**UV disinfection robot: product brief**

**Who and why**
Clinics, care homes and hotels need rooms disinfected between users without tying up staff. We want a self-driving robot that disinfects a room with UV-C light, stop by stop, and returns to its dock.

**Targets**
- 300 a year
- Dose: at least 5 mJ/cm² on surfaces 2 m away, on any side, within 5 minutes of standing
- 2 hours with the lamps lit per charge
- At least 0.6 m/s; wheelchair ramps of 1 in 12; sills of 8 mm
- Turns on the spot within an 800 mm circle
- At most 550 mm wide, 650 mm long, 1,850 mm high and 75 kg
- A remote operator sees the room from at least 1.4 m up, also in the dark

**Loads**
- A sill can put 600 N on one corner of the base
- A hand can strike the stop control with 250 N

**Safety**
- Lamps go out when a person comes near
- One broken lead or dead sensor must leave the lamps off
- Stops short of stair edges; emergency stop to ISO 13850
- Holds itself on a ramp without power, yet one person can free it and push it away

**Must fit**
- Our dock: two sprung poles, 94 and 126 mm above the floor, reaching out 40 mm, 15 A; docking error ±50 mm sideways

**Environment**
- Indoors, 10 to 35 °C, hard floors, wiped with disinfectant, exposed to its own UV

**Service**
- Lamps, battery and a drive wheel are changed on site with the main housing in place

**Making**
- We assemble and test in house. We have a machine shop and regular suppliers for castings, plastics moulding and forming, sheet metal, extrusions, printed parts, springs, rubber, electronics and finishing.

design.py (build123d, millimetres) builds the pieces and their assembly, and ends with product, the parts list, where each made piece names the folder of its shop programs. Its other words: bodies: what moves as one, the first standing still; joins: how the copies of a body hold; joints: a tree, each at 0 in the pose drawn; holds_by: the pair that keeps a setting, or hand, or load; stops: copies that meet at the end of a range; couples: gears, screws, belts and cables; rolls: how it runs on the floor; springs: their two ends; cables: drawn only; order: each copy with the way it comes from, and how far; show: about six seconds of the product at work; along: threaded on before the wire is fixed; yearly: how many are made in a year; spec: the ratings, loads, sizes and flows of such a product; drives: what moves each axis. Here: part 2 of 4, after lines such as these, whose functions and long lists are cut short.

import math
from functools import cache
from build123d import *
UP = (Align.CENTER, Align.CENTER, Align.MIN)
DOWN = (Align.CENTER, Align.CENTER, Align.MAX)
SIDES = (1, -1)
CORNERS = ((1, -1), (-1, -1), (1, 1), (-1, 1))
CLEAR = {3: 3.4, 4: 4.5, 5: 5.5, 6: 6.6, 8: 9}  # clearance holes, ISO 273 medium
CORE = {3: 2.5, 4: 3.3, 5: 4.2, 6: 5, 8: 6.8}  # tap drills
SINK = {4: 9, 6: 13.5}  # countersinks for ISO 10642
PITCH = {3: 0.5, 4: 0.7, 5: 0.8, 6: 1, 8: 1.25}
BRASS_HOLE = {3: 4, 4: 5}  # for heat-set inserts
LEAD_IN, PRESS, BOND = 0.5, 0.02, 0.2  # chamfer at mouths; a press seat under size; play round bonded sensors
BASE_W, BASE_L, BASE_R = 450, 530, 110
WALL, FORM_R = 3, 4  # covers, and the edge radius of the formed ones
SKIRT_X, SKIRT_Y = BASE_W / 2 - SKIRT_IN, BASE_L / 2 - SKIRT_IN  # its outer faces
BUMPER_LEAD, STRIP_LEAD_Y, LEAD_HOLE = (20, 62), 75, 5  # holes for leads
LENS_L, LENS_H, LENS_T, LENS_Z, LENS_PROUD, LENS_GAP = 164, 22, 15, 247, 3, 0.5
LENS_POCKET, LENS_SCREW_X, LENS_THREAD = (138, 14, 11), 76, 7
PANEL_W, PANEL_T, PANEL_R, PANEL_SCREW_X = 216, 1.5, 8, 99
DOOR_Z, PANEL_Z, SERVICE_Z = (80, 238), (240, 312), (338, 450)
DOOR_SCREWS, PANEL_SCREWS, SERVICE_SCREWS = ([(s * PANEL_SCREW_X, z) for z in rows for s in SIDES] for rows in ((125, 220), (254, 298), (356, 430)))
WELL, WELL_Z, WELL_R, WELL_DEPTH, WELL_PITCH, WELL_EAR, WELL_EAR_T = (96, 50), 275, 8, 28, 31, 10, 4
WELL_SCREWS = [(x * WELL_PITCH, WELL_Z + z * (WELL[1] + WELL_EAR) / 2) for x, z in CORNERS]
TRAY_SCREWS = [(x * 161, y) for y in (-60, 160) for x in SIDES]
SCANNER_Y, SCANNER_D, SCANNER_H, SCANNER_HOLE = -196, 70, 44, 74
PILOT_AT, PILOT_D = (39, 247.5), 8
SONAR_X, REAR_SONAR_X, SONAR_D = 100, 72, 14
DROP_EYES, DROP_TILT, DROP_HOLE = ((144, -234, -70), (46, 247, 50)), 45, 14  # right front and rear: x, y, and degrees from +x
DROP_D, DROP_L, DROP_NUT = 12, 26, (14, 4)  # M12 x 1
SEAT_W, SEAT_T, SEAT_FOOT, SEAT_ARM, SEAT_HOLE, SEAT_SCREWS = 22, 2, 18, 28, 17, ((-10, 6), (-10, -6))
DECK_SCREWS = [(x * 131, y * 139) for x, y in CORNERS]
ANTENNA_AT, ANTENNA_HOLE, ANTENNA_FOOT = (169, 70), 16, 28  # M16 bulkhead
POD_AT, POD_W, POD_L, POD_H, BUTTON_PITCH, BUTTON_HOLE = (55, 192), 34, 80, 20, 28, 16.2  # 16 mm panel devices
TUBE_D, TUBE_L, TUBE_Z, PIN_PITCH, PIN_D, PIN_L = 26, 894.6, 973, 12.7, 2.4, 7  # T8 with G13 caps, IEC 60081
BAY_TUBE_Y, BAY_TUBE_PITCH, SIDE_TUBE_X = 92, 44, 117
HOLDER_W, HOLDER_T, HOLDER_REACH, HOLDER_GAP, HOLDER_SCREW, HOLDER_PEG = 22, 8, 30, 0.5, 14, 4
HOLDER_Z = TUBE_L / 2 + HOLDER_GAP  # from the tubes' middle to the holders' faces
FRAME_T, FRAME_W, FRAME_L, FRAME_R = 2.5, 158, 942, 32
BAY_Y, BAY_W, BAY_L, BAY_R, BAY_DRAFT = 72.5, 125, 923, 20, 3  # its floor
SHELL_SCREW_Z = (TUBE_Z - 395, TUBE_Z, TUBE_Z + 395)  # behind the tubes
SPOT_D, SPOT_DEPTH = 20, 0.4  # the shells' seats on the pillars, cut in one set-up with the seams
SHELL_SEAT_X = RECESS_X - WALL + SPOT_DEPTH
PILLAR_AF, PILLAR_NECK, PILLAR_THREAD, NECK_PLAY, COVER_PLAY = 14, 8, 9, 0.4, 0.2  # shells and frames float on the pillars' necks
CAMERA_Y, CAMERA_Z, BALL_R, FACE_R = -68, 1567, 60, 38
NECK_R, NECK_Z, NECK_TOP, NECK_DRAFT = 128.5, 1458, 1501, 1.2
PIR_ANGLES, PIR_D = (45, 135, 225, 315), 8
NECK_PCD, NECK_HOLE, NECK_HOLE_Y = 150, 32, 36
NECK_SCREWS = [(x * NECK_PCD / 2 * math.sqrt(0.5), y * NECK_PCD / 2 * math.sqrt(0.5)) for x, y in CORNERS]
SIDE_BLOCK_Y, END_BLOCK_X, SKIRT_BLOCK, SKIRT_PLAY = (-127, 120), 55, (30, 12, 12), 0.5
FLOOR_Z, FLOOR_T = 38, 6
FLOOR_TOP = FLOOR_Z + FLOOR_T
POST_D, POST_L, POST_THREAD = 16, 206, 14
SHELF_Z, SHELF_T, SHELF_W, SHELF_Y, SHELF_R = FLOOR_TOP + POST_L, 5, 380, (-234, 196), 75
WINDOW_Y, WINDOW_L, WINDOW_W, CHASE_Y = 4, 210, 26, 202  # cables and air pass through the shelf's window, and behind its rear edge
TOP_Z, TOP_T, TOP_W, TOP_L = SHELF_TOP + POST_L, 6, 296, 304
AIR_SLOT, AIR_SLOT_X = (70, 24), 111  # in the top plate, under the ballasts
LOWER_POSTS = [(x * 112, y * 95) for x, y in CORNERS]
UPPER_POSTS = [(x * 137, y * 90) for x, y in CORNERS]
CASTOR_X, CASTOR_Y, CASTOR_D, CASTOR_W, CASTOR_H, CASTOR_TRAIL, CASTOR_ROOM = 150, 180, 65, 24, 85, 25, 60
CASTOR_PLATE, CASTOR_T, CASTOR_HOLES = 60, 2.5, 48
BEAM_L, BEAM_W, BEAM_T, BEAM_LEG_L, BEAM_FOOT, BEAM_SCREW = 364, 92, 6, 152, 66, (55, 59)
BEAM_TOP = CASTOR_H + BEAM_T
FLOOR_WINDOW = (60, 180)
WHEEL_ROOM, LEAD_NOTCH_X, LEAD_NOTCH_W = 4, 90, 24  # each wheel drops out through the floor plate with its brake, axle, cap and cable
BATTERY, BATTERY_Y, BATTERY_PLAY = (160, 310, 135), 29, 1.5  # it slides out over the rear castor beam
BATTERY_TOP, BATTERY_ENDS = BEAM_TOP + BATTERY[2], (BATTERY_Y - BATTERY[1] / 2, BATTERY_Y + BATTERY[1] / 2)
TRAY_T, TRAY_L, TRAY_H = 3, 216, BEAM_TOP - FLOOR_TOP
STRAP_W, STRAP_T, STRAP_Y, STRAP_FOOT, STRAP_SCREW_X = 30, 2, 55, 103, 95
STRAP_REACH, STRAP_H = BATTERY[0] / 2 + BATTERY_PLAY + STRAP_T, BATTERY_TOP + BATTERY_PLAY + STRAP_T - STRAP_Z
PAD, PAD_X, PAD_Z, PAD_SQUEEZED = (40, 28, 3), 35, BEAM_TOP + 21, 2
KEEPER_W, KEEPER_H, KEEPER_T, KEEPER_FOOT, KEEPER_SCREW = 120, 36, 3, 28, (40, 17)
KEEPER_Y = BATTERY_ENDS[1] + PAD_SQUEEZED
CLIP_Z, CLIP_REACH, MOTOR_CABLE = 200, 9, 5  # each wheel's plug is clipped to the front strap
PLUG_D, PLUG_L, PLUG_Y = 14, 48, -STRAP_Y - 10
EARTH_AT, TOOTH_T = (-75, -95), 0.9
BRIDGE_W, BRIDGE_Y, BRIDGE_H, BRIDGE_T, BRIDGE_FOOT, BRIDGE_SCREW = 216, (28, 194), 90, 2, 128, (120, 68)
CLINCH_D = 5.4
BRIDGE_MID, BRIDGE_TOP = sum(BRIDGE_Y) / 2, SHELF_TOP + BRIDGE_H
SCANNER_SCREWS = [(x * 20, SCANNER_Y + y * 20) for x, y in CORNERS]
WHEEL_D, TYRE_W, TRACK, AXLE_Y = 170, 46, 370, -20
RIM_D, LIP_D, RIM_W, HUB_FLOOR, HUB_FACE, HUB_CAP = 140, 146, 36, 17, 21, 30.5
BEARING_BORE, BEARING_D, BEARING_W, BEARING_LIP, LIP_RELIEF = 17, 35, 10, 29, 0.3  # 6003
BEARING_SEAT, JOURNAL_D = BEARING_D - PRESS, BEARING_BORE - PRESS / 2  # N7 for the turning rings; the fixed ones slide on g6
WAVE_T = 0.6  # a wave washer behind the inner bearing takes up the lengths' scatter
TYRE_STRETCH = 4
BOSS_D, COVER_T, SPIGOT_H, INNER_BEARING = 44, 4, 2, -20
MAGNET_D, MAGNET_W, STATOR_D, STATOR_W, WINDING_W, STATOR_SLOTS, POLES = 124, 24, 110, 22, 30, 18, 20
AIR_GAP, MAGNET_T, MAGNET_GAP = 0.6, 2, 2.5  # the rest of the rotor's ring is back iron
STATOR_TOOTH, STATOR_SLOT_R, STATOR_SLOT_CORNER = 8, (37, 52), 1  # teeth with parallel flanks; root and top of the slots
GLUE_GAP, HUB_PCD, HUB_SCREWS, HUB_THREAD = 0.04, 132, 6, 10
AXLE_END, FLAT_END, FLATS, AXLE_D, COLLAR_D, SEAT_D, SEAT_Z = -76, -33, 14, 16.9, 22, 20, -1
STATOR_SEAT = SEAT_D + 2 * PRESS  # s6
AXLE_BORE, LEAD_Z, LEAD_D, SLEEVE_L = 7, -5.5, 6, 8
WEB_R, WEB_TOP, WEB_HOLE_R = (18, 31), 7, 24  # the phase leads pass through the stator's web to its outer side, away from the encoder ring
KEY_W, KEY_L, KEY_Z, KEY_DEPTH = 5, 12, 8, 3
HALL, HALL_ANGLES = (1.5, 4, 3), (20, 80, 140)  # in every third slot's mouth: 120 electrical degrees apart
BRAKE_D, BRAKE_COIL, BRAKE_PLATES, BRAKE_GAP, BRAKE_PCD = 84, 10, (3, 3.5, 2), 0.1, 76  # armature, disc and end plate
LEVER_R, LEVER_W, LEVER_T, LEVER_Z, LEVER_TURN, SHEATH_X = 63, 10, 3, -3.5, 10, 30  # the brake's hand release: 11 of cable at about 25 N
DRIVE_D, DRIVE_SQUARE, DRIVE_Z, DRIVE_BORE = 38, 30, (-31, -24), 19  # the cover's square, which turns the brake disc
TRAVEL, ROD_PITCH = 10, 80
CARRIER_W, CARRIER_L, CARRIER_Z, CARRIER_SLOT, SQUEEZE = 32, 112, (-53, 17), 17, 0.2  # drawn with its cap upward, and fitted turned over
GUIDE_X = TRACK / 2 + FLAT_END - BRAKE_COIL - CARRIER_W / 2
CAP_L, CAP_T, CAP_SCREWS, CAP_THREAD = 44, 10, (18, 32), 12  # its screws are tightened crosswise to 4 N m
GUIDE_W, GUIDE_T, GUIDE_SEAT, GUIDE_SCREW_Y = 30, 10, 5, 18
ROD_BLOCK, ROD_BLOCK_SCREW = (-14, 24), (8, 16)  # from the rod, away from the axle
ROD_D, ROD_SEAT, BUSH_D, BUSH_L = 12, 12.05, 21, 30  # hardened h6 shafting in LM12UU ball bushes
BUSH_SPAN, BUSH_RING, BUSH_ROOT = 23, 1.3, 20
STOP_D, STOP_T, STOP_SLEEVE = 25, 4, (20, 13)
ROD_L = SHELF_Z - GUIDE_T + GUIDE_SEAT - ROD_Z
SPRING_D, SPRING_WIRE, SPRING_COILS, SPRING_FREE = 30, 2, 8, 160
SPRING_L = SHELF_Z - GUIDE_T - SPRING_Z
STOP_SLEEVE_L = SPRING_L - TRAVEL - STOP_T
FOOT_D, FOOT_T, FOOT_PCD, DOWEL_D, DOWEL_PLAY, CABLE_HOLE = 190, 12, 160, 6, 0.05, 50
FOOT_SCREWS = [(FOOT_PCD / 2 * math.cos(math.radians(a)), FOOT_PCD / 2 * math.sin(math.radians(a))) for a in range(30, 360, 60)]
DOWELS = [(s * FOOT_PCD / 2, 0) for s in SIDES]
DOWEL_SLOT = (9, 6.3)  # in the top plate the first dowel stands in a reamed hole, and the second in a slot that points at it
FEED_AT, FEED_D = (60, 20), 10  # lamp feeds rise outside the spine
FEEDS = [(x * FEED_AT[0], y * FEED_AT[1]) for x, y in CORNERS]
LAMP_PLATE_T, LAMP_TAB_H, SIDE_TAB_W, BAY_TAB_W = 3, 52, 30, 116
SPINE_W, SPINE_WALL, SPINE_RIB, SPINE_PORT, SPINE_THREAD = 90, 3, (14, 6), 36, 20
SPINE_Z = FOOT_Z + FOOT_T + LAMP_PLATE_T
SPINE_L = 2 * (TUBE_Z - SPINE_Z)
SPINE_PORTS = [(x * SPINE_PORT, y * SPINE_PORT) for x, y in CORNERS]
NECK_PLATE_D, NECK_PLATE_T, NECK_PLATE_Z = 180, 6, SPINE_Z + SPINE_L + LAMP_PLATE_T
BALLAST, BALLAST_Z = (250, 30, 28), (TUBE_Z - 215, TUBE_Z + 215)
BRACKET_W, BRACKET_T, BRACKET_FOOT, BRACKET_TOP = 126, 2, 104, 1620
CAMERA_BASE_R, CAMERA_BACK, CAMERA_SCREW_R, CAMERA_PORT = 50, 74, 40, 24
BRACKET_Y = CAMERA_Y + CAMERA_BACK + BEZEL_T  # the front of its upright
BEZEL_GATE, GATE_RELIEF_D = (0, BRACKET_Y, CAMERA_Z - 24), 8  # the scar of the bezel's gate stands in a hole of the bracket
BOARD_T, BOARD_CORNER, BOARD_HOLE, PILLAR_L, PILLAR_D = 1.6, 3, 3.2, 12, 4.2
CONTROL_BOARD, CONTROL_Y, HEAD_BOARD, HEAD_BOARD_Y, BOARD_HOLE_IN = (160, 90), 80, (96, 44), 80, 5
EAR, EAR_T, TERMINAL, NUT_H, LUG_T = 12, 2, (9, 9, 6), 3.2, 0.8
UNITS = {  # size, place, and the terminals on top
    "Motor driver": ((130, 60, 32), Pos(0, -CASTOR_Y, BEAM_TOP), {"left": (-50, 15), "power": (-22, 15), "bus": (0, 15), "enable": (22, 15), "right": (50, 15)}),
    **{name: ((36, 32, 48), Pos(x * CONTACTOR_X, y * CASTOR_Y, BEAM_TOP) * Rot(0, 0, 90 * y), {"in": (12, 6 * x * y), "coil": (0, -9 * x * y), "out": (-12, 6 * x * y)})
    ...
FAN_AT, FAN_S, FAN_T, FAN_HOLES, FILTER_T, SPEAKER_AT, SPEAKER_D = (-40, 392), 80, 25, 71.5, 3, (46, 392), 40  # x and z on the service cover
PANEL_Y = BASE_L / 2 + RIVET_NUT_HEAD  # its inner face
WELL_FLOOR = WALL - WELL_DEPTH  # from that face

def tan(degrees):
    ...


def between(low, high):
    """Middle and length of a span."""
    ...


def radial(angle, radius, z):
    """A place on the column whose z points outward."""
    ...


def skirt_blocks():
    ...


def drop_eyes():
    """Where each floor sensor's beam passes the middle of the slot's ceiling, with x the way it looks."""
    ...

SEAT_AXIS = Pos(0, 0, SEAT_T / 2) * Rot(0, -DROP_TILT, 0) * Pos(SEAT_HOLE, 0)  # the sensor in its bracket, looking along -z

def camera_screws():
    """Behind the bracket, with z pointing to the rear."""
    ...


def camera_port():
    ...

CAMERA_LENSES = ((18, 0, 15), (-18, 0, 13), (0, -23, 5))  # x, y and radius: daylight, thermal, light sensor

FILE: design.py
def make_camera_face():
    with BuildPart() as face:
        Cylinder(FACE_R - 3, 3, align=DOWN)
        for x, y, radius in CAMERA_LENSES:
            with Locations((x, y)):
                Hole(radius, 1.5)
        with Locations(*[(CAMERA_LENSES[1][0], y, -1.5) for y in (-6, 0, 6)]):  # guard bars over the thermal lens
            Box(2 * CAMERA_LENSES[1][2], 1.6, 1.5, align=UP)
        with PolarLocations(FACE_R - 9, 4, 45):  # infrared lamps
            Hole(3, 0.8)
    return face.part


def make_camera_lens():
    with BuildPart() as lens:
        Cylinder(CAMERA_LENSES[0][2] - 0.5, 1, align=UP)
        with Locations((0, 0, 1)):
            Cone(6, 3, 0.8, align=UP)
    return lens.part


def make_tube():
    """About its middle, with the pins in line along y."""
    with BuildPart() as tube:
        Cylinder(TUBE_D / 2, TUBE_L)
        chamfer(tube.edges().filter_by(GeomType.CIRCLE), 1.5)
        with Locations(*[(0, 0, s * (TUBE_L / 2 - 15)) for s in SIDES]):  # edges of the caps
            Torus(TUBE_D / 2, 0.8, mode=Mode.SUBTRACT)
        with GridLocations(0, PIN_PITCH, 1, 2):
            Cylinder(PIN_D / 2, TUBE_L + 2 * PIN_L)
    return tube.part


def make_lamp_holder():
    """G13 twist holder: the tube's axis is z and leaves upward, the pins enter from +x."""
    with BuildPart() as holder:
        with BuildSketch():
            Circle(HOLDER_W / 2)
            Rectangle(HOLDER_REACH, HOLDER_W, align=(Align.MAX, Align.CENTER))
        extrude(amount=-HOLDER_T)
        with Locations((-HOLDER_REACH, 0, 0)):
            Box(3, HOLDER_W, HOLDER_SCREW + 5, align=(Align.MIN, Align.CENTER, Align.MAX))
        with Locations(Location((-HOLDER_REACH, 0, -HOLDER_SCREW), (0, 90, 0))):
            Hole(CLEAR[3] / 2, 4)
        with Locations(Location((-HOLDER_REACH, 0, -HOLDER_T / 2), (0, -90, 0))):  # peg: it keys the holder, and insulates its leads in the tab
            Cylinder(LEAD_HOLE / 2 - 0.2, HOLDER_PEG, align=UP)
        with BuildSketch():
            Circle((PIN_PITCH + PIN_D) / 2 - 0.3)
            with GridLocations(0, PIN_PITCH, 1, 2):  # the pins click into the contacts' notches
                Circle(PIN_D / 2)
            Rectangle(HOLDER_W, PIN_D + 0.4, align=(Align.MIN, Align.CENTER))
        extrude(amount=-PIN_L, mode=Mode.SUBTRACT)
    return holder.part


def tube_places():
    """Each tube's middle, with x pointing out of the column."""
    bay = [Pos(BAY_TUBE_Y, k * BAY_TUBE_PITCH, TUBE_Z) for k in (-1, 0, 1)]
    side = [Pos(SIDE_TUBE_X, 0, TUBE_Z)]
    return [Rot(0, 0, turn) * place for turn, places in ((-90, bay), (0, side), (90, bay), (180, side)) for place in places]


def holder_places():
    return [place * Rot(flip, 0, 0) * Pos(0, 0, -HOLDER_Z) for flip in (0, 180) for place in tube_places()]


def make_antenna():
    with BuildPart() as antenna:
        with BuildSketch(Plane.XZ):
            Polygon((0, 10), (6, 10), (6, 0), (10, 0), (10, 92), (4.5, 128), (3, 152), (0, 154), align=None)
        revolve(axis=Axis.Z)
    return antenna.part


def make_antenna_base():
    """Coaxial coupling on an M16 bulkhead; the panel's face is z = 0."""
    with BuildPart() as base:
        with BuildSketch(Plane.XZ):
            Polygon((0, -16), (ANTENNA_HOLE / 2, -16), (ANTENNA_HOLE / 2, 0), (10.5, 0), (10.5, 6), (8, 6), (8, 10), (10, 10), (10, ANTENNA_FOOT),
                    (6, ANTENNA_FOOT), (6, ANTENNA_FOOT + 8), (0, ANTENNA_FOOT + 8), align=None)
        revolve(axis=Axis.Z)
    return base.part


def push_button(head_d, rise):
    """16 mm button with a long neck; the panel's face is z = 0."""
    with BuildPart() as button:
        Cylinder(16 / 2, 36, align=DOWN)
        Cylinder(19 / 2, 5, align=UP)
        Cylinder(6, rise - 1, align=UP)
        with Locations((0, 0, rise)):
            Cylinder(head_d / 2, 9, align=DOWN)
        fillet(button.edges().group_by(Axis.Z)[-1], 4)
    return button.part


def make_reset_button():
    return push_button(27, 30)


def make_power_button():
    return push_button(18, 16)


def make_pilot_lamp():
    with BuildPart() as lamp:
        Cylinder(PILOT_D / 2, 18, align=DOWN)
        Cylinder(PILOT_D / 2 + 1.5, 3.5, align=UP)
        fillet(lamp.edges().group_by(Axis.Z)[-1], 2.5)
    return lamp.part


def make_pir(d=13, length=12):
    """Presence sensor; its shoulder lies inside the wall at z = 0."""
    with BuildPart() as sensor:
        Cylinder(PIR_D / 2, 6, align=UP)
        fillet(sensor.edges().group_by(Axis.Z)[-1], 2.5)
        Cylinder(d / 2, length, align=DOWN)
    return sensor.part


def make_sonar():
    with BuildPart() as sonar:
        Cylinder(SONAR_D / 2, 20, align=DOWN)
        Cylinder(SONAR_D / 2 + 1.5, 1.2, align=UP)
    return sonar.part


def make_stop_body():
    with BuildPart() as body:
        Cylinder(29.5 / 2, 11, align=UP)
        fillet(body.edges().group_by(Axis.Z)[-1], 1.2)
        Cylinder(22 / 2, 13, align=DOWN)
        with Locations((0, 0, 11)):
            Hole(9.15, 5.8)
    return body.part


def make_stop_head():
    with BuildPart() as head:
        with Locations((0, 0, 20)):
            Cylinder(40 / 2, 19, align=UP)
        fillet(head.edges().group_by(Axis.Z)[-1], 9.5)
        with Locations((0, 0, 10.2)):
            Cylinder(9, 12, align=UP)
    return head.part


def make_stop_contacts():
    with BuildPart() as contacts:
        Box(29.5, 29.5, 6, align=DOWN)
        with Locations((0, 0, -6)):
            with GridLocations(10, 0, 2, 1):
                Box(9.7, 38, 28, align=DOWN)
    return contacts.part


def washer(outside, bore, thickness):
    with BuildPart() as part:
        Cylinder(outside / 2, thickness, align=UP)
        Hole(bore / 2)
    return part.part


# ---------------------------------------------------------------- frame


def folded(points, thickness, length, plane):
    """Sheet along a centre line with square corners, bent at one thickness inside, and length wide."""
    with BuildPart() as sheet:
        with BuildSketch(plane):
            with BuildLine():
                FilletPolyline(*points, radius=1.5 * thickness)
            trace(line_width=thickness)
        extrude(amount=length / 2, both=True)
    return sheet.part


def hat(width, height, foot, thickness, length, plane):
    """A hat section on z = 0: width and height outside, feet out to foot on each side."""
    leg, low, high = (width - thickness) / 2, thickness / 2, height - thickness / 2
    return folded([(-foot, low), (-leg, low), (-leg, high), (leg, high), (leg, low), (foot, low)], thickness, length, plane)


def tab(reach, height, thickness, width):
    """A flange bent up from a plate on z = 0; its outer face is x = reach."""
    middle = reach - thickness / 2
    return folded([(reach - 3 * thickness, thickness / 2), (middle, thickness / 2), (middle, height)], thickness, width, Plane.XZ)


def holes(pattern):
    """A sketch of round holes from {diameter: places}."""
    with BuildSketch() as sketch:
        for d, places in pattern.items():
            with Locations(*places):
                Circle(d / 2)
    return sketch.sketch


def ears(*names):
    """Where these units' two screws stand, in x and y."""
    points = [(UNITS[name][1] * Pos(s * (UNITS[name][0][0] + EAR) / 2, 0)).position for name in names for s in SIDES]
    return [(p.X, p.Y) for p in points]


def board_holes(size, y=0):
    return [(a * (size[0] / 2 - BOARD_HOLE_IN), y + b * (size[1] / 2 - BOARD_HOLE_IN)) for a, b in CORNERS]


CASTORS = [(x * CASTOR_X, y * CASTOR_Y) for x, y in CORNERS]
RODS = [(s * GUIDE_X, AXLE_Y + k * ROD_PITCH / 2) for s in SIDES for k in SIDES]
GUIDE_SCREWS = [(s * GUIDE_X, AXLE_Y + k * GUIDE_SCREW_Y) for s in SIDES for k in SIDES]
ROD_BLOCKS = [Pos(s * GUIDE_X, AXLE_Y + k * ROD_PITCH / 2, FLOOR_TOP) * Rot(0, 0, 90 - 90 * k) for s in SIDES for k in SIDES]
ROD_BLOCK_TAPS = [(s * ROD_BLOCK_SCREW[0], ROD_BLOCK_SCREW[1]) for s in SIDES]
ROD_BLOCK_SCREWS = [tuple((place * Pos(*tap)).position)[:2] for place in ROD_BLOCKS for tap in ROD_BLOCK_TAPS]
BEAM_FEET = [(x * BEAM_SCREW[0], y * BEAM_SCREW[1]) for x, y in CORNERS]
BEAM_SCREWS = [(x, row * CASTOR_Y + y) for row in (-1, 1) for x, y in BEAM_FEET]
STRAP_SCREWS = [(x * STRAP_SCREW_X, y * STRAP_Y) for x, y in CORNERS]
BRIDGE_FEET = [(x * BRIDGE_SCREW[0], y * BRIDGE_SCREW[1]) for x, y in CORNERS]
KEEPER_SCREWS = [(s * KEEPER_SCREW[0], KEEPER_SCREW[1]) for s in SIDES]
SKIRT_SCREWS = [(place.position.X, place.position.Y) for place in skirt_blocks()]
BEAM_UNITS, RESISTORS = ("Motor driver", "Drive contactor", "Lamp contactor", "Dock contactor"), ("Drive resistor", "Lamp resistor")
SHELF_UNITS, BRIDGE_UNITS, TOP_UNITS = ("Computer", "Converter", "Rail converter", "Inverter"), ("Fuse block", "Safety relay"), ("Router", "Lamp terminals", "Charge diode")

# Tapped holes of the flat and folded pieces: {thread: places}. Both castor beams have all of theirs.
FLOOR_TAPS = {4: STRAP_SCREWS}
BEAM_TAPS = {6: [(s * CASTOR_X + x * CASTOR_HOLES / 2, y * CASTOR_HOLES / 2) for s in SIDES for x, y in CORNERS],
             5: [(x, KEEPER_Y + y - CASTOR_Y) for x, y in KEEPER_SCREWS],
             4: sorted({(round(x), round(y - math.copysign(CASTOR_Y, y))) for x, y in ears(*BEAM_UNITS, *RESISTORS)})}
SHELF_TAPS = {4: TRAY_SCREWS + ears(*SHELF_UNITS) + [(x, BRIDGE_MID + y) for x, y in BRIDGE_FEET]}
TOP_TAPS = {4: DECK_SCREWS + ears(*TOP_UNITS)}
BRIDGE_NUTS, BRIDGE_PILLARS = [(x, y - BRIDGE_MID) for x, y in ears(*BRIDGE_UNITS)], board_holes(CONTROL_BOARD, CONTROL_Y - BRIDGE_MID)


def notches(reach, width):
    """From both sides in to x = reach, on the wheels' axis."""
    with BuildSketch() as sketch:
        with Locations(*[(s * BASE_W / 2, AXLE_Y) for s in SIDES]):
            RectangleRounded(BASE_W - 2 * reach, width, WHEEL_ROOM)
    return sketch.sketch


def make_floor_plate():
    """Its edges back the skirt behind the bumpers."""
    with BuildPart() as plate:
        with BuildSketch():
            Rectangle(2 * (SKIRT_X - WALL - SKIRT_PLAY), 2 * (SKIRT_Y - WALL - SKIRT_PLAY))
            RectangleRounded(*FLOOR_WINDOW, 15, mode=Mode.SUBTRACT)
            for x, y in CORNERS:  # room for the castors to swing
                corner = (Align.MIN if x > 0 else Align.MAX, Align.MIN if y > 0 else Align.MAX)
                with Locations((x * CASTOR_X, y * CASTOR_Y)):
                    Circle(CASTOR_ROOM, mode=Mode.SUBTRACT)
                with Locations((x * (CASTOR_X - CASTOR_ROOM), y * CASTOR_Y), (x * CASTOR_X, y * (CASTOR_Y - 36))):
                    Rectangle(BASE_W, BASE_L, align=corner, mode=Mode.SUBTRACT)
            for reach, width in (((TRACK - TYRE_W) / 2, WHEEL_D), (GUIDE_X + CARRIER_W / 2 + 2, BRAKE_D), (GUIDE_X - GUIDE_W / 2, CAP_L)):
                add(notches(reach - WHEEL_ROOM, width + 2 * WHEEL_ROOM), mode=Mode.SUBTRACT)
            add(notches(LEAD_NOTCH_X, LEAD_NOTCH_W), mode=Mode.SUBTRACT)
            add(holes({CLEAR[6]: LOWER_POSTS + ROD_BLOCK_SCREWS + BEAM_SCREWS, 11.5: RODS, CLEAR[5]: SKIRT_SCREWS, **FLOOR_TAPS}), mode=Mode.SUBTRACT)
        extrude(amount=FLOOR_T)
    return plate.part


def make_castor_beam():
    height = BEAM_TOP - FLOOR_TOP
    with BuildPart() as beam:
        add(hat(BEAM_W, height, BEAM_FOOT, BEAM_T, BEAM_LEG_L, Plane.YZ))
        with BuildSketch(Plane.XY.offset(height)):
            RectangleRounded(BEAM_L, BEAM_W - 4 * BEAM_T, 5)
        extrude(amount=-BEAM_T)
        for pattern in ({6: BEAM_FEET}, BEAM_TAPS):
            extrude(holes(pattern), amount=height, mode=Mode.SUBTRACT)
    return beam.part


def make_battery_tray():
    """A table level with the castor beams; the battery slides on it up to the tab at its front."""
    reach = PAD_SQUEEZED + TRAY_T - BATTERY_ENDS[0]
    with BuildPart() as tray:
        add(hat(BATTERY[0], TRAY_H, STRAP_FOOT, TRAY_T, TRAY_L, Plane.XZ))
        with Locations((0, 0, TRAY_H)):
            Box(KEEPER_W, reach - 2 * TRAY_T, TRAY_T, align=(Align.CENTER, Align.MAX, Align.MAX))
        add(Pos(0, 0, TRAY_H - TRAY_T) * Rot(0, 0, -90) * tab(reach, KEEPER_H + TRAY_T, TRAY_T, KEEPER_W))
        extrude(holes({CLEAR[4]: STRAP_SCREWS}) + notches(LEAD_NOTCH_X, LEAD_NOTCH_W), amount=TRAY_T, mode=Mode.SUBTRACT)
    return tray.part


def make_battery_keeper():
    """An angle behind the battery, under two thumb screws; it presses the battery between the pads."""
    middle = KEEPER_T / 2
    with BuildPart() as keeper:
        add(folded([(KEEPER_FOOT, middle), (middle, middle), (middle, KEEPER_H)], KEEPER_T, KEEPER_W, Plane.YZ))
        extrude(holes({CLEAR[5]: KEEPER_SCREWS}), amount=KEEPER_T, mode=Mode.SUBTRACT)
    return keeper.part


def make_sensor_bracket():
    """Tilts a floor sensor forward and down."""
    tip = (SEAT_AXIS * Pos(SEAT_ARM - SEAT_HOLE, 0)).position
    with BuildPart() as bracket:
        add(folded([(-SEAT_FOOT, SEAT_T / 2), (0, SEAT_T / 2), (tip.X, tip.Z)], SEAT_T, SEAT_W, Plane.XZ))
        extrude(holes({3: SEAT_SCREWS}), amount=SEAT_T, mode=Mode.SUBTRACT)
        with Locations(SEAT_AXIS):
            Hole((DROP_D + BOND) / 2, SEAT_T)
    return bracket.part


def make_battery_strap():
    """A hoop that guides the battery and keeps it down."""
    with BuildPart() as strap:
        add(hat(2 * STRAP_REACH, STRAP_H, STRAP_FOOT, STRAP_T, STRAP_W, Plane.XZ))
        extrude(holes({CLEAR[4]: [(s * STRAP_SCREW_X, 0) for s in SIDES]}), amount=STRAP_T, mode=Mode.SUBTRACT)
    return strap.part


def make_battery_pad():
    with BuildPart() as pad:
        Box(*PAD, align=DOWN)
    return pad.part


def make_cable_clip():
    """Its adhesive foot lies on z = 0, and the plug along x."""
    with BuildPart() as clip:
        Box(20, 20, 1.5, align=UP)
        with Locations(Location((0, 0, CLIP_REACH), (0, 90, 0))):
            Cylinder(PLUG_D / 2 + 1.2, 12)
            Cylinder(PLUG_D / 2, 12, mode=Mode.SUBTRACT)
        with Locations((0, 0, CLIP_REACH)):
            Box(12, 0.7 * PLUG_D, PLUG_D, align=UP, mode=Mode.SUBTRACT)
    return clip.part


def make_wheel_plug():
    with BuildPart() as plug:
        Cylinder(PLUG_D / 2, PLUG_L, align=UP)
        with Locations((0, 0, PLUG_L / 2 + 2)):  # coupling ring
            Cylinder(PLUG_D / 2 + 1, 10, align=UP)
        chamfer(plug.edges().group_by(Axis.Z)[0] + plug.edges().group_by(Axis.Z)[-1], LEAD_IN)
    return plug.part


def turned(profile):
    """A round piece from its (radius, z) corners."""
    with BuildPart() as part:
        with BuildSketch(Plane.XZ):
            Polygon(*profile, align=None)
        revolve(axis=Axis.Z)
    return part.part


def blind_taps(part, places, size, depth):
    """Blind tapped holes: the thread, and three pitches of core drill under it."""
    core = CORE[size]
    with BuildPart() as tapped:
        add(part)
        with Locations(*places):
            Hole(size / 2, depth)
            Hole(core / 2, depth + 3 * PITCH[size])
    return tapped.part


def both_ends(length):
    return [Pos(0, 0, length), Rot(180, 0, 0)]


def tapped_bar(d, length):
    with BuildPart() as bar:
        Cylinder(d / 2, length, align=UP)
        chamfer(bar.edges().filter_by(GeomType.CIRCLE), LEAD_IN)
    return blind_taps(bar.part, both_ends(length), 6, POST_THREAD)


def make_post():
    return tapped_bar(POST_D, POST_L)


def make_shelf():
    middle, length = between(*SHELF_Y)
    with BuildPart() as shelf:
        with BuildSketch():
            with Locations((0, middle)):
                RectangleRounded(SHELF_W, length, SHELF_R)
            with Locations((0, WINDOW_Y)):
                SlotOverall(WINDOW_L, WINDOW_W, mode=Mode.SUBTRACT)
            add(holes({CLEAR[6]: UPPER_POSTS + GUIDE_SCREWS, 11.5: RODS, CLEAR[3]: SCANNER_SCREWS, 12: [(0, SCANNER_Y)], **SHELF_TAPS}), mode=Mode.SUBTRACT)
        extrude(amount=SHELF_T)
        with Locations(*[(x, y, SHELF_T) for x, y in LOWER_POSTS]):
            CounterSinkHole(CLEAR[6] / 2, SINK[6] / 2, counter_sink_angle=90)
    return shelf.part


def make_window_edging():
    """Rubber channel round the shelf's window; its groove runs from z = 0 up."""
    with BuildPart() as edging:
        for z, height, grow in ((-1.5, 1.5, 3), (0, SHELF_T, 0), (SHELF_T, 1.5, 3)):
            with BuildSketch(Plane.XY.offset(z)):
                SlotOverall(WINDOW_L + grow, WINDOW_W + grow)
                SlotOverall(WINDOW_L - 3, WINDOW_W - 3, mode=Mode.SUBTRACT)
            extrude(amount=height)
    return edging.part


def make_equipment_bridge():
    with BuildPart() as bridge:
        add(hat(BRIDGE_W, BRIDGE_H, BRIDGE_FOOT, BRIDGE_T, BRIDGE_Y[1] - BRIDGE_Y[0], Plane.XZ))
        extrude(holes({CLEAR[4]: BRIDGE_FEET, CLINCH_D: BRIDGE_NUTS, PILLAR_D: BRIDGE_PILLARS}), amount=BRIDGE_H, mode=Mode.SUBTRACT)
    return bridge.part


def make_top_plate():
    with BuildPart() as plate:
        with BuildSketch():
            RectangleRounded(TOP_W, TOP_L, 15)
            add(holes({CABLE_HOLE: [(0, 0)], FEED_D: FEEDS, CLEAR[8]: FOOT_SCREWS, 15: SPINE_PORTS, DOWEL_D + DOWEL_PLAY: DOWELS[:1], 4: [*TOP_TAPS[4], EARTH_AT]}), mode=Mode.SUBTRACT)
            with Locations(DOWELS[1]):
                SlotOverall(*DOWEL_SLOT, mode=Mode.SUBTRACT)
            with GridLocations(2 * AIR_SLOT_X, 0, 2, 1):
                SlotOverall(*AIR_SLOT, rotation=90, mode=Mode.SUBTRACT)
        extrude(amount=TOP_T)
        with Locations(*[(x, y, TOP_T) for x, y in UPPER_POSTS]):
            CounterSinkHole(CLEAR[6] / 2, SINK[6] / 2, counter_sink_angle=90)
    return plate.part


def fan_screws():
    return [(FAN_AT[0] + x * FAN_HOLES / 2, FAN_AT[1] + z * FAN_HOLES / 2) for x, z in CORNERS]


def panel(heights, pattern, grilles=()):
    """A flat rear cover about its middle, seen from behind. pattern: {diameter: places in x and z}; grilles: place, radius and number of slots."""
    middle, height = between(*heights)
    with BuildPart() as sheet:
        with BuildSketch():
            RectangleRounded(PANEL_W, height, PANEL_R)
            add(holes({d: [(-x, z - middle) for x, z in places] for d, places in pattern.items()}), mode=Mode.SUBTRACT)
            for (x, z), radius, rows in grilles:
                for k in range(-(rows // 2), rows // 2 + 1):
                    with Locations((-x, z - middle + 8 * k)):
                        SlotOverall(round(2 * math.sqrt(radius**2 - (8 * k) ** 2)), 5, mode=Mode.SUBTRACT)
        extrude(amount=PANEL_T)
    return sheet.part


def make_battery_door():
    return panel(DOOR_Z, {CLEAR[4]: DOOR_SCREWS})


def well_mouth():
    with BuildSketch() as mouth:
        RectangleRounded(WELL[0] - 2 * WALL, WELL[1] - 2 * WALL, WELL_R - WALL)
    return mouth.sketch


def make_socket_well():
    """Its rim lies behind the rear panel on z = 0."""
    with BuildPart() as well:
        with BuildSketch():
            RectangleRounded(*WELL, WELL_R)
        extrude(amount=-WELL_DEPTH)
        with BuildSketch():
            with GridLocations(2 * WELL_PITCH, 0, 2, 1):
                SlotCenterToCenter(WELL[1] + WELL_EAR, WELL_EAR, rotation=90)
        extrude(amount=-WELL_EAR_T)
        extrude(well_mouth(), amount=WELL_FLOOR, mode=Mode.SUBTRACT)
        with Locations(*[(x, z - WELL_Z) for x, z in WELL_SCREWS]):
            Hole(BRASS_HOLE[3] / 2, WELL_EAR_T)
        with GridLocations(WELL_PITCH, 0, 3, 1):
            Hole(BUTTON_HOLE / 2 + 0.1)
    return well.part

def make_rear_panel():
    """Carries the socket well; the rear floor sensors look through it."""
    _, y, turn = DROP_EYES[1]
    run = (PANEL_Y + PANEL_T / 2 - y) / math.sin(math.radians(turn))
    beams = [(eye * Pos(run, 0, -run / tan(DROP_TILT))).position for eye in drop_eyes()[2:]]
    with BuildPart() as sheet:
        add(panel(PANEL_Z, {CLEAR[4]: PANEL_SCREWS, CLEAR[3]: WELL_SCREWS, DROP_HOLE + 4: [(round(p.X), round(p.Z)) for p in beams]}))
        extrude(Pos(0, WELL_Z - sum(PANEL_Z) / 2) * well_mouth(), amount=PANEL_T, mode=Mode.SUBTRACT)
    return sheet.part


def make_service_cover():
    """Carries fan and speaker; behind it lie fuses, safety relay, control board and router."""
    return panel(SERVICE_Z, {CLEAR[4]: SERVICE_SCREWS + fan_screws()}, ((FAN_AT, FAN_S / 2 - 3, 9), (SPEAKER_AT, SPEAKER_D / 2 - 4, 3)))


# ---------------------------------------------------------------- hub wheel and springing


def axle_profile():
    seat, c = JOURNAL_D / 2, LEAD_IN
    collar = INNER_BEARING + BEARING_W + WAVE_T
    return [(AXLE_D / 2 - c, AXLE_END), (AXLE_D / 2, AXLE_END + c), (AXLE_D / 2, INNER_BEARING - 1), (seat, INNER_BEARING), (seat, collar), (COLLAR_D / 2, collar),
            (COLLAR_D / 2, SEAT_Z), (STATOR_SEAT / 2, SEAT_Z), (STATOR_SEAT / 2, HUB_FLOOR - c), (STATOR_SEAT / 2 - c, HUB_FLOOR), (seat, HUB_FLOOR),
            (seat, HUB_FLOOR + BEARING_W - c), (seat - c, HUB_FLOOR + BEARING_W)]


def axle_outlet():
    return Location((0, -COLLAR_D / 2, LEAD_Z), (90, 0, 0))


def make_axle():
    """Fixed axle: ground seats, flats across y, key on +y, and the cable's bore with its outlet on -y."""
    with BuildPart() as axle:
        add(turned([(0, AXLE_END), *axle_profile(), (0, HUB_FLOOR + BEARING_W)]))
        with Locations(Location((0, 0, AXLE_END), (180, 0, 0))):
            Hole(AXLE_BORE / 2, LEAD_Z - AXLE_END + LEAD_D / 2)
        with Locations(axle_outlet()):
            Hole(LEAD_D / 2, COLLAR_D / 2)
        with Locations(*[(0, s * (FLATS + AXLE_D) / 2, FLAT_END) for s in SIDES]):
            Box(AXLE_D, AXLE_D, FLAT_END - AXLE_END, align=DOWN, mode=Mode.SUBTRACT)
        with BuildSketch(Plane.XZ.offset(KEY_DEPTH - SEAT_D / 2)):
            with Locations((0, KEY_Z)):
                SlotOverall(KEY_L, KEY_W, rotation=90)  # DIN 6885 A
        extrude(amount=-KEY_W, mode=Mode.SUBTRACT)
    return axle.part


def hub_outside():
    return [(RIM_D / 2 - 1, -RIM_W / 2), (RIM_D / 2, 1 - RIM_W / 2), (RIM_D / 2, RIM_W / 2), (LIP_D / 2, RIM_W / 2), (LIP_D / 2, HUB_FACE - LEAD_IN),
            (LIP_D / 2 - LEAD_IN, HUB_FACE), (BOSS_D / 2 + 6, HUB_FACE), (BOSS_D / 2 - 1, HUB_CAP)]


def hub_inside():
    bore, c = (MAGNET_D + GLUE_GAP) / 2, LEAD_IN
    return [(bore + c, -RIM_W / 2), (bore, c - RIM_W / 2), (bore, MAGNET_W / 2), (bore - 3, MAGNET_W / 2), (bore - 3, HUB_FLOOR), (BEARING_SEAT / 2 + c, HUB_FLOOR),
            (BEARING_SEAT / 2, HUB_FLOOR + c), (BEARING_SEAT / 2, HUB_FLOOR + BEARING_W), (BEARING_LIP / 2, HUB_FLOOR + BEARING_W), (BEARING_LIP / 2, HUB_FLOOR + BEARING_W + 1)]


def hub_screws(z):
    return [Rot(0, 0, k * 360 / HUB_SCREWS) * Pos(HUB_PCD / 2, 0, z) * Rot(180, 0, 0) for k in range(HUB_SCREWS)]


def make_hub_shell():
    """Rim, magnet seat and outer bearing seat in one."""
    shell = turned([*hub_outside(), (0, HUB_CAP), (0, hub_inside()[-1][1]), *hub_inside()[::-1]])
    return blind_taps(shell, hub_screws(-RIM_W / 2), 4, HUB_THREAD)


def cover_outside():
    face, c = -RIM_W / 2, LEAD_IN
    return [(LIP_D / 2 - c, face - COVER_T), (LIP_D / 2, face - COVER_T + c), (LIP_D / 2, face), (MAGNET_D / 2, face), (MAGNET_D / 2, face + SPIGOT_H - c),
            (MAGNET_D / 2 - c, face + SPIGOT_H), (BOSS_D / 2, face + SPIGOT_H), (BOSS_D / 2, INNER_BEARING + BEARING_W - c), (BOSS_D / 2 - c, INNER_BEARING + BEARING_W)]


def cover_inside():
    mouth = INNER_BEARING + BEARING_W
    return [(BEARING_SEAT / 2 + LEAD_IN, mouth), (BEARING_SEAT / 2, mouth - LEAD_IN), (BEARING_SEAT / 2, INNER_BEARING), (BEARING_LIP / 2, INNER_BEARING),
            (BEARING_LIP / 2, INNER_BEARING - LIP_RELIEF), (DRIVE_BORE / 2, INNER_BEARING - LIP_RELIEF), (DRIVE_BORE / 2, DRIVE_Z[0])]


def cover_drive():
    return [(DRIVE_D / 2 - LEAD_IN, DRIVE_Z[0]), (DRIVE_D / 2, DRIVE_Z[0] + LEAD_IN), (DRIVE_D / 2, -RIM_W / 2 - COVER_T)]


def make_hub_cover():
    with BuildPart() as cover:
        add(turned(cover_drive() + cover_outside() + cover_inside()))
        with BuildSketch(Plane.XY.offset(DRIVE_Z[0])):
            Circle(DRIVE_D)
            Rectangle(DRIVE_SQUARE, DRIVE_SQUARE, mode=Mode.SUBTRACT)
        extrude(amount=DRIVE_Z[1] - DRIVE_Z[0], mode=Mode.SUBTRACT)
        with Locations(*hub_screws(-RIM_W / 2 - COVER_T)):
            CounterSinkHole(CLEAR[4] / 2, SINK[4] / 2, counter_sink_angle=90)
    return cover.part


def make_brake_body():
    """It sits on the axle's flats, between their shoulder and the carrier.
    It has a stop for the release cable's sheath on each side, so it serves left and right."""
    armature, disc, plate = BRAKE_PLATES
    with BuildPart() as body:
        Cylinder(BRAKE_D / 2, BRAKE_COIL, align=DOWN)
        with BuildSketch():
            Circle(AXLE_D / 2 + 0.05)
            Rectangle(BRAKE_D, FLATS + 0.05, mode=Mode.INTERSECT)
        extrude(amount=-BRAKE_COIL, mode=Mode.SUBTRACT)
        for z, thickness in ((0, armature), (armature + disc, plate)):
            with Locations((0, 0, z)):
                add(washer(BRAKE_D - 1, DRIVE_D + 2, thickness))
        with PolarLocations(BRAKE_PCD / 2, 3, 90):
            Cylinder(3, armature + disc, align=UP)
        with Locations(*[(s * SHEATH_X, LEVER_R + LEVER_W / 2, 0) for s in SIDES]):
            Box(LEVER_T, BRAKE_D / 2, BRAKE_COIL - 1, align=(Align.CENTER, Align.MAX, Align.MAX))
        with Locations(Location((0, LEVER_R, LEVER_Z), (0, 90, 0))):
            Cylinder(1, BRAKE_D, mode=Mode.SUBTRACT)
        with Locations((0, 0, LEVER_Z - LEVER_T / 2 - BRAKE_GAP)):
            add(washer(BRAKE_D + 1, BRAKE_D - 2 * (LEVER_T + BRAKE_GAP), LEVER_T + 2 * BRAKE_GAP), mode=Mode.SUBTRACT)
    return body.part


def make_brake_lever():
    """A cam ring round the coil: turned either way it draws the armature back, and the brake's springs return it."""
    with BuildPart() as lever:
        with BuildSketch(Plane.XY.offset(LEVER_Z)):
            Circle(BRAKE_D / 2)
            with Locations((0, LEVER_R / 2)):
                SlotCenterToCenter(LEVER_R, LEVER_W, rotation=90)
            add(holes({BRAKE_D - 2 * LEVER_T: [(0, 0)], 4: [(0, LEVER_R)]}), mode=Mode.SUBTRACT)
        extrude(amount=LEVER_T / 2, both=True)
    return lever.part


def make_brake_disc():
    with BuildPart() as disc:
        with BuildSketch(Plane.XY.offset(BRAKE_PLATES[0] + BRAKE_GAP)):
            Circle(BRAKE_PCD / 2 - 4)
            RectangleRounded(DRIVE_SQUARE + BOND, DRIVE_SQUARE + BOND, 2, mode=Mode.SUBTRACT)
        extrude(amount=BRAKE_PLATES[1] - 2 * BRAKE_GAP)
    return disc.part


def make_tyre():
    with BuildPart() as tyre:
        Cylinder(WHEEL_D / 2, TYRE_W)
        fillet(tyre.edges().filter_by(GeomType.CIRCLE), 8)
        Hole((RIM_D - TYRE_STRETCH) / 2)  # as sold; the rim stretches it
        with Locations((0, 0, RIM_W / 2), Location((0, 0, -RIM_W / 2), (180, 0, 0))):
            Cylinder(LIP_D / 2 + 0.5, TYRE_W, align=UP, mode=Mode.SUBTRACT)
        with Locations((0, 0, -8), (0, 0, 8)):  # tread grooves
            Torus(WHEEL_D / 2, 1.5, mode=Mode.SUBTRACT)
    return tyre.part


def stator_slots():
    flank = 180 / STATOR_SLOTS
    side = [(r, r * tan(flank) - STATOR_TOOTH / 2 / math.cos(math.radians(flank))) for r in STATOR_SLOT_R]
    with BuildSketch() as slots:
        with PolarLocations(0, STATOR_SLOTS):
            Polygon(*[(x, -y) for x, y in side], *side[::-1], align=None)
        fillet(slots.vertices(), STATOR_SLOT_CORNER)
    return slots.sketch


def hall_places():
    return [Rot(0, 0, angle) * Pos(STATOR_D / 2 - HALL[0] / 2 - 0.1, 0, -STATOR_W / 2) for angle in HALL_ANGLES]


def make_hall_sensor():
    with BuildPart() as sensor:
        Box(*HALL, align=UP)
    return sensor.part


def make_stator():
    with BuildPart() as stator:
        with BuildSketch():
            Circle(STATOR_D / 2)
            add(stator_slots(), mode=Mode.SUBTRACT)
            with PolarLocations(STATOR_D / 2, STATOR_SLOTS):
                Rectangle(8, 2, mode=Mode.SUBTRACT)
        extrude(amount=STATOR_W / 2, both=True)
        with Locations((0, 0, SEAT_Z)):
            Cylinder(WEB_R[1], STATOR_W, align=DOWN, mode=Mode.SUBTRACT)
        with Locations((0, 0, WEB_TOP)):
            Cylinder(WEB_R[1], STATOR_W, align=UP, mode=Mode.SUBTRACT)
            Cylinder(WEB_R[0], KEY_Z + KEY_L / 2 - WEB_TOP, align=UP)
        Hole(SEAT_D / 2)
        with Locations((0, -WEB_HOLE_R)):
            Hole(LEAD_D / 2)
        with Locations(*hall_places()):
            Box(HALL[0], HALL[1] + 0.1, HALL[2], align=UP, mode=Mode.SUBTRACT)
        with Locations(*[place * Pos(HALL[0] / 2, 0) for place in hall_places()]):
            Box(1, HALL[1] + 0.1, HALL[2], align=UP, mode=Mode.SUBTRACT)
        Box(KEY_W, SEAT_D / 2 + KEY_W - KEY_DEPTH + 0.3, 2 * WINDING_W, align=(Align.CENTER, Align.MIN, Align.CENTER), mode=Mode.SUBTRACT)
    return stator.part


def make_winding():
    with BuildPart() as winding:
        with BuildSketch(Plane.XZ):
            with Locations(*[(STATOR_D / 2 - 10, s * (STATOR_W + WINDING_W) / 4) for s in SIDES]):
                RectangleRounded(16, (WINDING_W - STATOR_W) / 2, 0.8)
        revolve(axis=Axis.Z)
        with Locations(*[place * Pos(0, 0, -1) for place in hall_places()]):  # the Hall leads lie between two coils
            Box(STATOR_D / 2, 2, WINDING_W, align=DOWN, mode=Mode.SUBTRACT)
        extrude(stator_slots(), amount=STATOR_W / 2, both=True)
    return winding.part


def make_magnet_ring():
    with BuildPart() as magnets:
        with BuildSketch():
            Circle(MAGNET_D / 2)
            Circle(STATOR_D / 2 + AIR_GAP, mode=Mode.SUBTRACT)
            with PolarLocations(STATOR_D / 2, POLES):
                Rectangle(2 * (AIR_GAP + MAGNET_T), MAGNET_GAP, mode=Mode.SUBTRACT)
        extrude(amount=MAGNET_W / 2, both=True)
    return magnets.part


def make_read_head():
    """Ring board on the stator: it carries the encoder's read head, and gathers the Hall sensors' leads."""
    with BuildPart() as head:
        Cylinder(30, BOARD_T, align=DOWN)
        Hole(COLLAR_D / 2 + 3)
        with Locations((0, -WEB_HOLE_R)):
            Hole(LEAD_D / 2 + 1)
        with PolarLocations(BOSS_D / 2 + 2.5, 1, 180):
            Box(5, 6, 8, align=DOWN)
    return head.part


def make_key():
    with BuildPart() as key:
        with BuildSketch():
            SlotOverall(KEY_L, KEY_W, rotation=90)
        extrude(amount=KEY_W)
    return key.part


def cap_screws():
    return [(x * CAP_SCREWS[0] / 2, y * CAP_SCREWS[1] / 2) for x, y in CORNERS]


def make_wheel_carrier():
    """About the axle, which lies along x. The cap stops short of the carrier, so it squeezes the flats."""
    land = FLATS / 2 - SQUEEZE
    with BuildPart() as carrier:
        with BuildSketch(Plane.XY.offset(CARRIER_Z[0])):
            RectangleRounded(CARRIER_W, CARRIER_L, 4)
            with GridLocations(0, ROD_PITCH, 1, 2):
                Circle(BUSH_D / 2, mode=Mode.SUBTRACT)  # H7
        extrude(amount=CARRIER_Z[1] - CARRIER_Z[0])
        chamfer(carrier.edges().filter_by(GeomType.CIRCLE).filter_by(lambda e: abs(e.radius - BUSH_D / 2) < 0.01), LEAD_IN)
        for width, z in ((CAP_L + 2, land), (CARRIER_SLOT, -FLATS / 2)):
            with Locations((0, 0, z)):
                Box(CARRIER_W, width, CARRIER_L, align=UP, mode=Mode.SUBTRACT)
    return blind_taps(carrier.part, [Pos(x, y, land) for x, y in cap_screws()], 5, CAP_THREAD)


def make_axle_cap():
    with BuildPart() as cap:
        with BuildSketch():
            RectangleRounded(CARRIER_W - 2, CAP_L, 4)
            add(holes({CLEAR[5]: cap_screws()}), mode=Mode.SUBTRACT)
        extrude(amount=CAP_T)
    return cap.part


GUIDE_BLOCKS = {  # ends in y, rod seats and M6 threads
    "Guide block": ((-CARRIER_L / 2, CARRIER_L / 2), [(0, s * ROD_PITCH / 2) for s in SIDES], [(0, s * GUIDE_SCREW_Y) for s in SIDES]),
    "Rod block": (ROD_BLOCK, [(0, 0)], ROD_BLOCK_TAPS),
}


def seat_block(ends, seats, threads):
    middle, length = between(*ends)
    with BuildPart() as block:
        with BuildSketch():
            with Locations((0, middle)):
                RectangleRounded(GUIDE_W, length, 4)
            add(holes({6: threads}), mode=Mode.SUBTRACT)
        extrude(amount=GUIDE_T)
        with Locations(*[(x, y, GUIDE_T) for x, y in seats]):
            CounterBoreHole(CLEAR[6] / 2, ROD_SEAT / 2, GUIDE_SEAT)
        chamfer(block.edges().group_by(Axis.Z)[-1].filter_by(GeomType.CIRCLE).filter_by(lambda e: abs(e.radius - ROD_SEAT / 2) < 0.01), LEAD_IN)
    return block.part


def make_guide_block():
    """Holds the upper ends of both rods."""
    return seat_block(*GUIDE_BLOCKS["Guide block"])


def make_rod_block():
    """One under each rod, so that key, cap and axle pass between the two. Its screws are tightened with the carrier down, which aligns the rods."""
    return seat_block(*GUIDE_BLOCKS["Rod block"])


def make_guide_rod():
    return tapped_bar(ROD_D, ROD_L)


def make_stop_sleeve():
    """Guides the spring, and backs the upper stop ring."""
    return washer(*STOP_SLEEVE, STOP_SLEEVE_L)


def make_spring():
    return washer(SPRING_D, SPRING_D - 2 * SPRING_WIRE, SPRING_L)


def make_bush():
    """Linear ball bush LM12UU."""
    with BuildPart() as bush:
        Cylinder(BUSH_D / 2, BUSH_L, align=UP)
        chamfer(bush.edges().filter_by(GeomType.CIRCLE), BUSH_D * 0.02)
        with Locations((0, 0, BUSH_L / 2 - BUSH_SPAN / 2), (0, 0, BUSH_L / 2 + BUSH_SPAN / 2 - BUSH_RING)):  # grooves for retaining rings
            Cylinder(BUSH_D, BUSH_RING, align=UP, mode=Mode.SUBTRACT)
            Cylinder(BUSH_ROOT / 2, BUSH_RING, align=UP)
        with Locations((0, 0, 0), (0, 0, BUSH_L - BUSH_D * 0.03)):  # the end seals lie a little inside the sleeve
            Cylinder(BUSH_D * 0.3 + ROD_D * 0.2, BUSH_D * 0.03, align=UP, mode=Mode.SUBTRACT)
        Cylinder(ROD_D / 2 + 0.02, BUSH_L, align=UP, mode=Mode.SUBTRACT)
    return bush.part


CASTOR_AXLE = Location((-CASTOR_TRAIL, 0, CASTOR_D / 2 - CASTOR_H), (90, 0, 0))


def make_castor_plate():
    with BuildPart() as plate:
        with BuildSketch():
            RectangleRounded(CASTOR_PLATE, CASTOR_PLATE, 6)
            with GridLocations(CASTOR_HOLES, CASTOR_HOLES, 2, 2):
                Circle(3.2, mode=Mode.SUBTRACT)
        extrude(amount=-CASTOR_T)
        add(turned([(0, -2), (15, -2), (19, -6), (4, -6), (4, -13.2), (6, -13.2), (5, -15), (0, -15)]))  # upper race and king pin
    return plate.part


def make_castor_fork():
    with BuildPart() as fork:
        with BuildSketch(Plane.YZ):
            with Locations((0, -10.5 - CASTOR_H)):
                RectangleRounded(CASTOR_W + 4 + 2 * CASTOR_T, 2 * CASTOR_H, 6)
                RectangleRounded(CASTOR_W + 4, 2 * (CASTOR_H - CASTOR_T), 3.5, mode=Mode.SUBTRACT)
        extrude(amount=CASTOR_D, both=True)
        with BuildSketch(Plane.XZ):
            with Locations((-CASTOR_TRAIL, CASTOR_D / 2 - CASTOR_H)):
                Circle(8)
            with Locations((0, -14.5)):
                Rectangle(42, 8)
            make_hull()
        extrude(amount=CASTOR_D, both=True, mode=Mode.INTERSECT)
        with Locations((0, 0, -10.5)):  # lower race
            Cone(21, 19, 4.4, align=UP)
            Cylinder(4.1, 10, mode=Mode.SUBTRACT)
        with Locations(CASTOR_AXLE):
            Cylinder(3, CASTOR_W + 14)
    return fork.part


def make_castor_wheel():
    with BuildPart() as wheel:
        with Locations(CASTOR_AXLE):
            Cylinder(CASTOR_D / 2, CASTOR_W)
        fillet(wheel.edges().filter_by(GeomType.CIRCLE), 4)
        with Locations(*[CASTOR_AXLE * Pos(0, 0, s * CASTOR_W / 2) for s in SIDES]):
            Cylinder(CASTOR_D / 3, 12, mode=Mode.SUBTRACT)
        with Locations(CASTOR_AXLE):
            Cylinder(7.5, CASTOR_W + 3.6)
            Hole(3.1)
    return wheel.part


# ---------------------------------------------------------------- inside the column and head


def foot_holes():
    return {CABLE_HOLE: [(0, 0)], FEED_D: FEEDS, CLEAR[8]: SPINE_PORTS}


def make_foot_plate():
    with BuildPart() as plate:
        with BuildSketch():
            Circle(FOOT_D / 2)
            add(holes({**foot_holes(), 8: FOOT_SCREWS, DOWEL_D - PRESS: DOWELS}), mode=Mode.SUBTRACT)
        extrude(amount=FOOT_T)
    return plate.part


def make_neck_plate():
    with BuildPart() as plate:
        with BuildSketch():
            Circle(NECK_PLATE_D / 2)
            add(holes({CABLE_HOLE: [(0, 0)], CLEAR[8]: SPINE_PORTS, 5: NECK_SCREWS}), mode=Mode.SUBTRACT)
        extrude(amount=NECK_PLATE_T)
    return plate.part


def holder_seats(drop):
    """Places on the lamp plate's tabs, drop below the holders' faces, with z pointing out."""
    return [Pos(0, 0, LAMP_PLATE_T - SPINE_Z) * place * Pos(-HOLDER_REACH, 0, -HOLDER_Z - drop) * Rot(0, 90, 0) for place in tube_places()]


def make_lamp_plate():
    """Lies against each end of the spine; its four tabs carry eight lamp holders."""
    reach_x, reach_y = SIDE_TUBE_X - HOLDER_REACH, BAY_TUBE_Y - HOLDER_REACH
    with BuildPart() as plate:
        with BuildSketch():
            RectangleRounded(2 * (reach_x - 2 * LAMP_PLATE_T), 2 * (reach_y - 2 * LAMP_PLATE_T), 22)
            add(holes(foot_holes()), mode=Mode.SUBTRACT)
        extrude(amount=LAMP_PLATE_T)
        for turn in (0, 180):
            add(Rot(0, 0, turn) * tab(reach_x, LAMP_TAB_H, LAMP_PLATE_T, SIDE_TAB_W))
            add(Rot(0, 0, turn + 90) * tab(reach_y, LAMP_TAB_H, LAMP_PLATE_T, BAY_TAB_W))
        for drop, d in ((HOLDER_SCREW, 3), (HOLDER_T / 2, LEAD_HOLE)):
            with Locations(*holder_seats(drop)):
                Hole(d / 2, LAMP_PLATE_T)
    return plate.part


def spine_section():
    """Hollow extrusion with a screw port in each corner and a rib for tapping behind each face."""
    room = SPINE_W - 2 * SPINE_WALL
    with BuildSketch() as hollow:
        Rectangle(room, room)
        with PolarLocations(SPINE_W / 2, 4):
            Rectangle(2 * SPINE_RIB[1], SPINE_RIB[0], mode=Mode.SUBTRACT)
        with Locations(*[(x * SPINE_W / 2, y * SPINE_W / 2) for x, y in CORNERS]):
            RectangleRounded(*[SPINE_W - 2 * SPINE_PORT + 15] * 2, 7.5, mode=Mode.SUBTRACT)
        fillet(hollow.vertices().filter_by(lambda v: max(abs(v.X), abs(v.Y)) > room / 2 - 0.01), 1.5)
    with BuildSketch() as section:
        RectangleRounded(SPINE_W, SPINE_W, 6)
        add(hollow.sketch, mode=Mode.SUBTRACT)
        add(holes({CORE[8]: SPINE_PORTS}), mode=Mode.SUBTRACT)
    return section.sketch


def shell_seats(turns, radius):
    return [radial(turn, radius, z) for turn in turns for z in SHELL_SCREW_Z]


def ballast_screws(radius):
    return [radial(turn, radius, z + s * (BALLAST[0] + EAR) / 2) for turn in (0, 180) for z in BALLAST_Z for s in SIDES]


def spine_taps():
    """M4 holes in the spine's faces."""
    return [Pos(0, 0, -SPINE_Z) * place for place in shell_seats(range(0, 360, 90), SPINE_W / 2) + ballast_screws(SPINE_W / 2)]


def spine_ends():
    return [Pos(x, y) * end for end in both_ends(SPINE_L) for x, y in SPINE_PORTS]


def make_spine():
    with BuildPart() as spine:
        extrude(spine_section(), amount=SPINE_L)
        with Locations(*spine_ends()):
            Hole(8 / 2, SPINE_THREAD)
        with Locations(*spine_taps()):
            Hole(4 / 2, SPINE_RIB[1] + 1)
    return spine.part


PILLAR_SIZES = {"Shell pillar": (SHELL_SEAT_X - SPINE_W / 2, WALL - SPOT_DEPTH + COVER_PLAY), "Frame pillar": (BAY_Y - FRAME_T - SPINE_W / 2, FRAME_T + COVER_PLAY)}  # hexagon and neck


def cover_pillar(length, neck):
    """A cover lies on its shoulder. The screw clamps the reflector to its neck, which is longer than the cover is thick."""
    with BuildPart() as pillar:
        with Locations((0, 0, length)):
            Cylinder(PILLAR_NECK / 2, neck, align=UP)
        chamfer(pillar.edges().group_by(Axis.Z)[-1], NECK_PLAY)
        with BuildSketch():
            RegularPolygon(PILLAR_AF / 2, 6, major_radius=False)
        extrude(amount=length)
    return blind_taps(pillar.part, both_ends(length + neck), 4, PILLAR_THREAD)


def make_shell_pillar():
    return cover_pillar(*PILLAR_SIZES["Shell pillar"])


def make_frame_pillar():
    return cover_pillar(*PILLAR_SIZES["Frame pillar"])


def make_camera_bracket():
    upright = BRACKET_Y + BRACKET_T / 2
    with BuildPart() as bracket:
        add(folded([(BRACKET_FOOT, BRACKET_T / 2), (upright, BRACKET_T / 2), (upright, BRACKET_TOP - NECK_TOP)], BRACKET_T, BRACKET_W, Plane.YZ))
        fillet(bracket.edges().filter_by(Axis.Y).group_by(Axis.Z)[-1], 40)
        fillet(bracket.edges().filter_by(Axis.Z).group_by(Axis.Y)[-1], 12)
        pattern = {CLEAR[5]: NECK_SCREWS[2:], NECK_HOLE: [(0, NECK_HOLE_Y)], PILLAR_D: board_holes(HEAD_BOARD, HEAD_BOARD_Y)}
        extrude(holes(pattern), amount=BRACKET_T, mode=Mode.SUBTRACT)
        with Locations(*[Pos(0, 0, -NECK_TOP) * place for place in camera_screws()]):
            Hole(CLEAR[4] / 2, 2 * BRACKET_T)
        with Locations(Pos(0, 0, -NECK_TOP) * camera_port()):
            Hole(CAMERA_PORT / 2, 2 * BRACKET_T)
        with Locations(Pos(0, 0, -NECK_TOP) * Location(BEZEL_GATE, (90, 0, 0))):
            Hole(GATE_RELIEF_D / 2, 2 * BRACKET_T)
    return bracket.part


# ---------------------------------------------------------------- boards and bought units


def circuit_board(size, screws):
    with BuildPart() as board:
        with BuildSketch():
            RectangleRounded(*size, BOARD_CORNER)
            add(holes({BOARD_HOLE: screws}), mode=Mode.SUBTRACT)
        extrude(amount=BOARD_T)
    return board.part


LIGHT_BOARD, LIGHT_BOARD_HOLES = (LENS_L - 2, LENS_H - 1), [(s * LENS_SCREW_X, 0) for s in SIDES]


def make_control_board():
    return circuit_board(CONTROL_BOARD, board_holes(CONTROL_BOARD))


def make_head_board():
    return circuit_board(HEAD_BOARD, board_holes(HEAD_BOARD))


def make_light_board():
    return circuit_board(LIGHT_BOARD, LIGHT_BOARD_HOLES)


def boxed_unit(size, terminals=(), fins=0):
    """A bought case with two mounting ears, its terminals on top, and cooling fins along the middle."""
    length, width, height = size
    with BuildPart() as unit:
        with BuildSketch():
            RectangleRounded(length + 2 * EAR, min(width, 20), 4)
            with GridLocations(length + EAR, 0, 2, 1):
                Circle(CLEAR[4] / 2, mode=Mode.SUBTRACT)
        extrude(amount=EAR_T)
        with BuildSketch():
            RectangleRounded(length, width, 3)
        extrude(amount=height)
        if fins:
            with Locations((0, 0, height)):
                with GridLocations(8, 0, fins, 1):
                    Box(4, width / 3, 10, mode=Mode.SUBTRACT)
        for x, y in terminals:
            with Locations((x, y, height)):
                Box(*TERMINAL, align=UP)
    return unit.part


def make_unit(name, fins=0):
    return boxed_unit(UNITS[name][0], UNITS[name][2].values(), fins)


BATTERY_SOCKETS, SOCKET_Z, SOCKET_L = {"power": (30, 40), "data": (-45, 16)}, 110, 14  # x and width, on the rear face
HANDLE, HANDLE_Z = (110, 32, 14), 65


def make_battery():
    """The pack's rear face has a handle and two keyed, shrouded sockets."""
    end, behind = BATTERY[1] / 2, (Align.CENTER, Align.MIN, Align.CENTER)
    with BuildPart() as battery:
        with BuildSketch():
            RectangleRounded(*BATTERY[:2], 6)
        extrude(amount=BATTERY[2])
        chamfer(battery.edges().group_by(Axis.Z)[-1] + battery.edges().group_by(Axis.Z)[0], 2)
        for x, width in BATTERY_SOCKETS.values():
            with Locations((x, end, SOCKET_Z)):
                Box(width, SOCKET_L, 18, align=behind)
        with BuildSketch(Plane.XY.offset(HANDLE_Z)):
            with Locations((0, end)):
                RectangleRounded(HANDLE[0], 2 * HANDLE[1], 12)
                RectangleRounded(HANDLE[0] - 16, 2 * HANDLE[1] - 16, 4, mode=Mode.SUBTRACT)
        extrude(amount=HANDLE[2])
    return battery.part
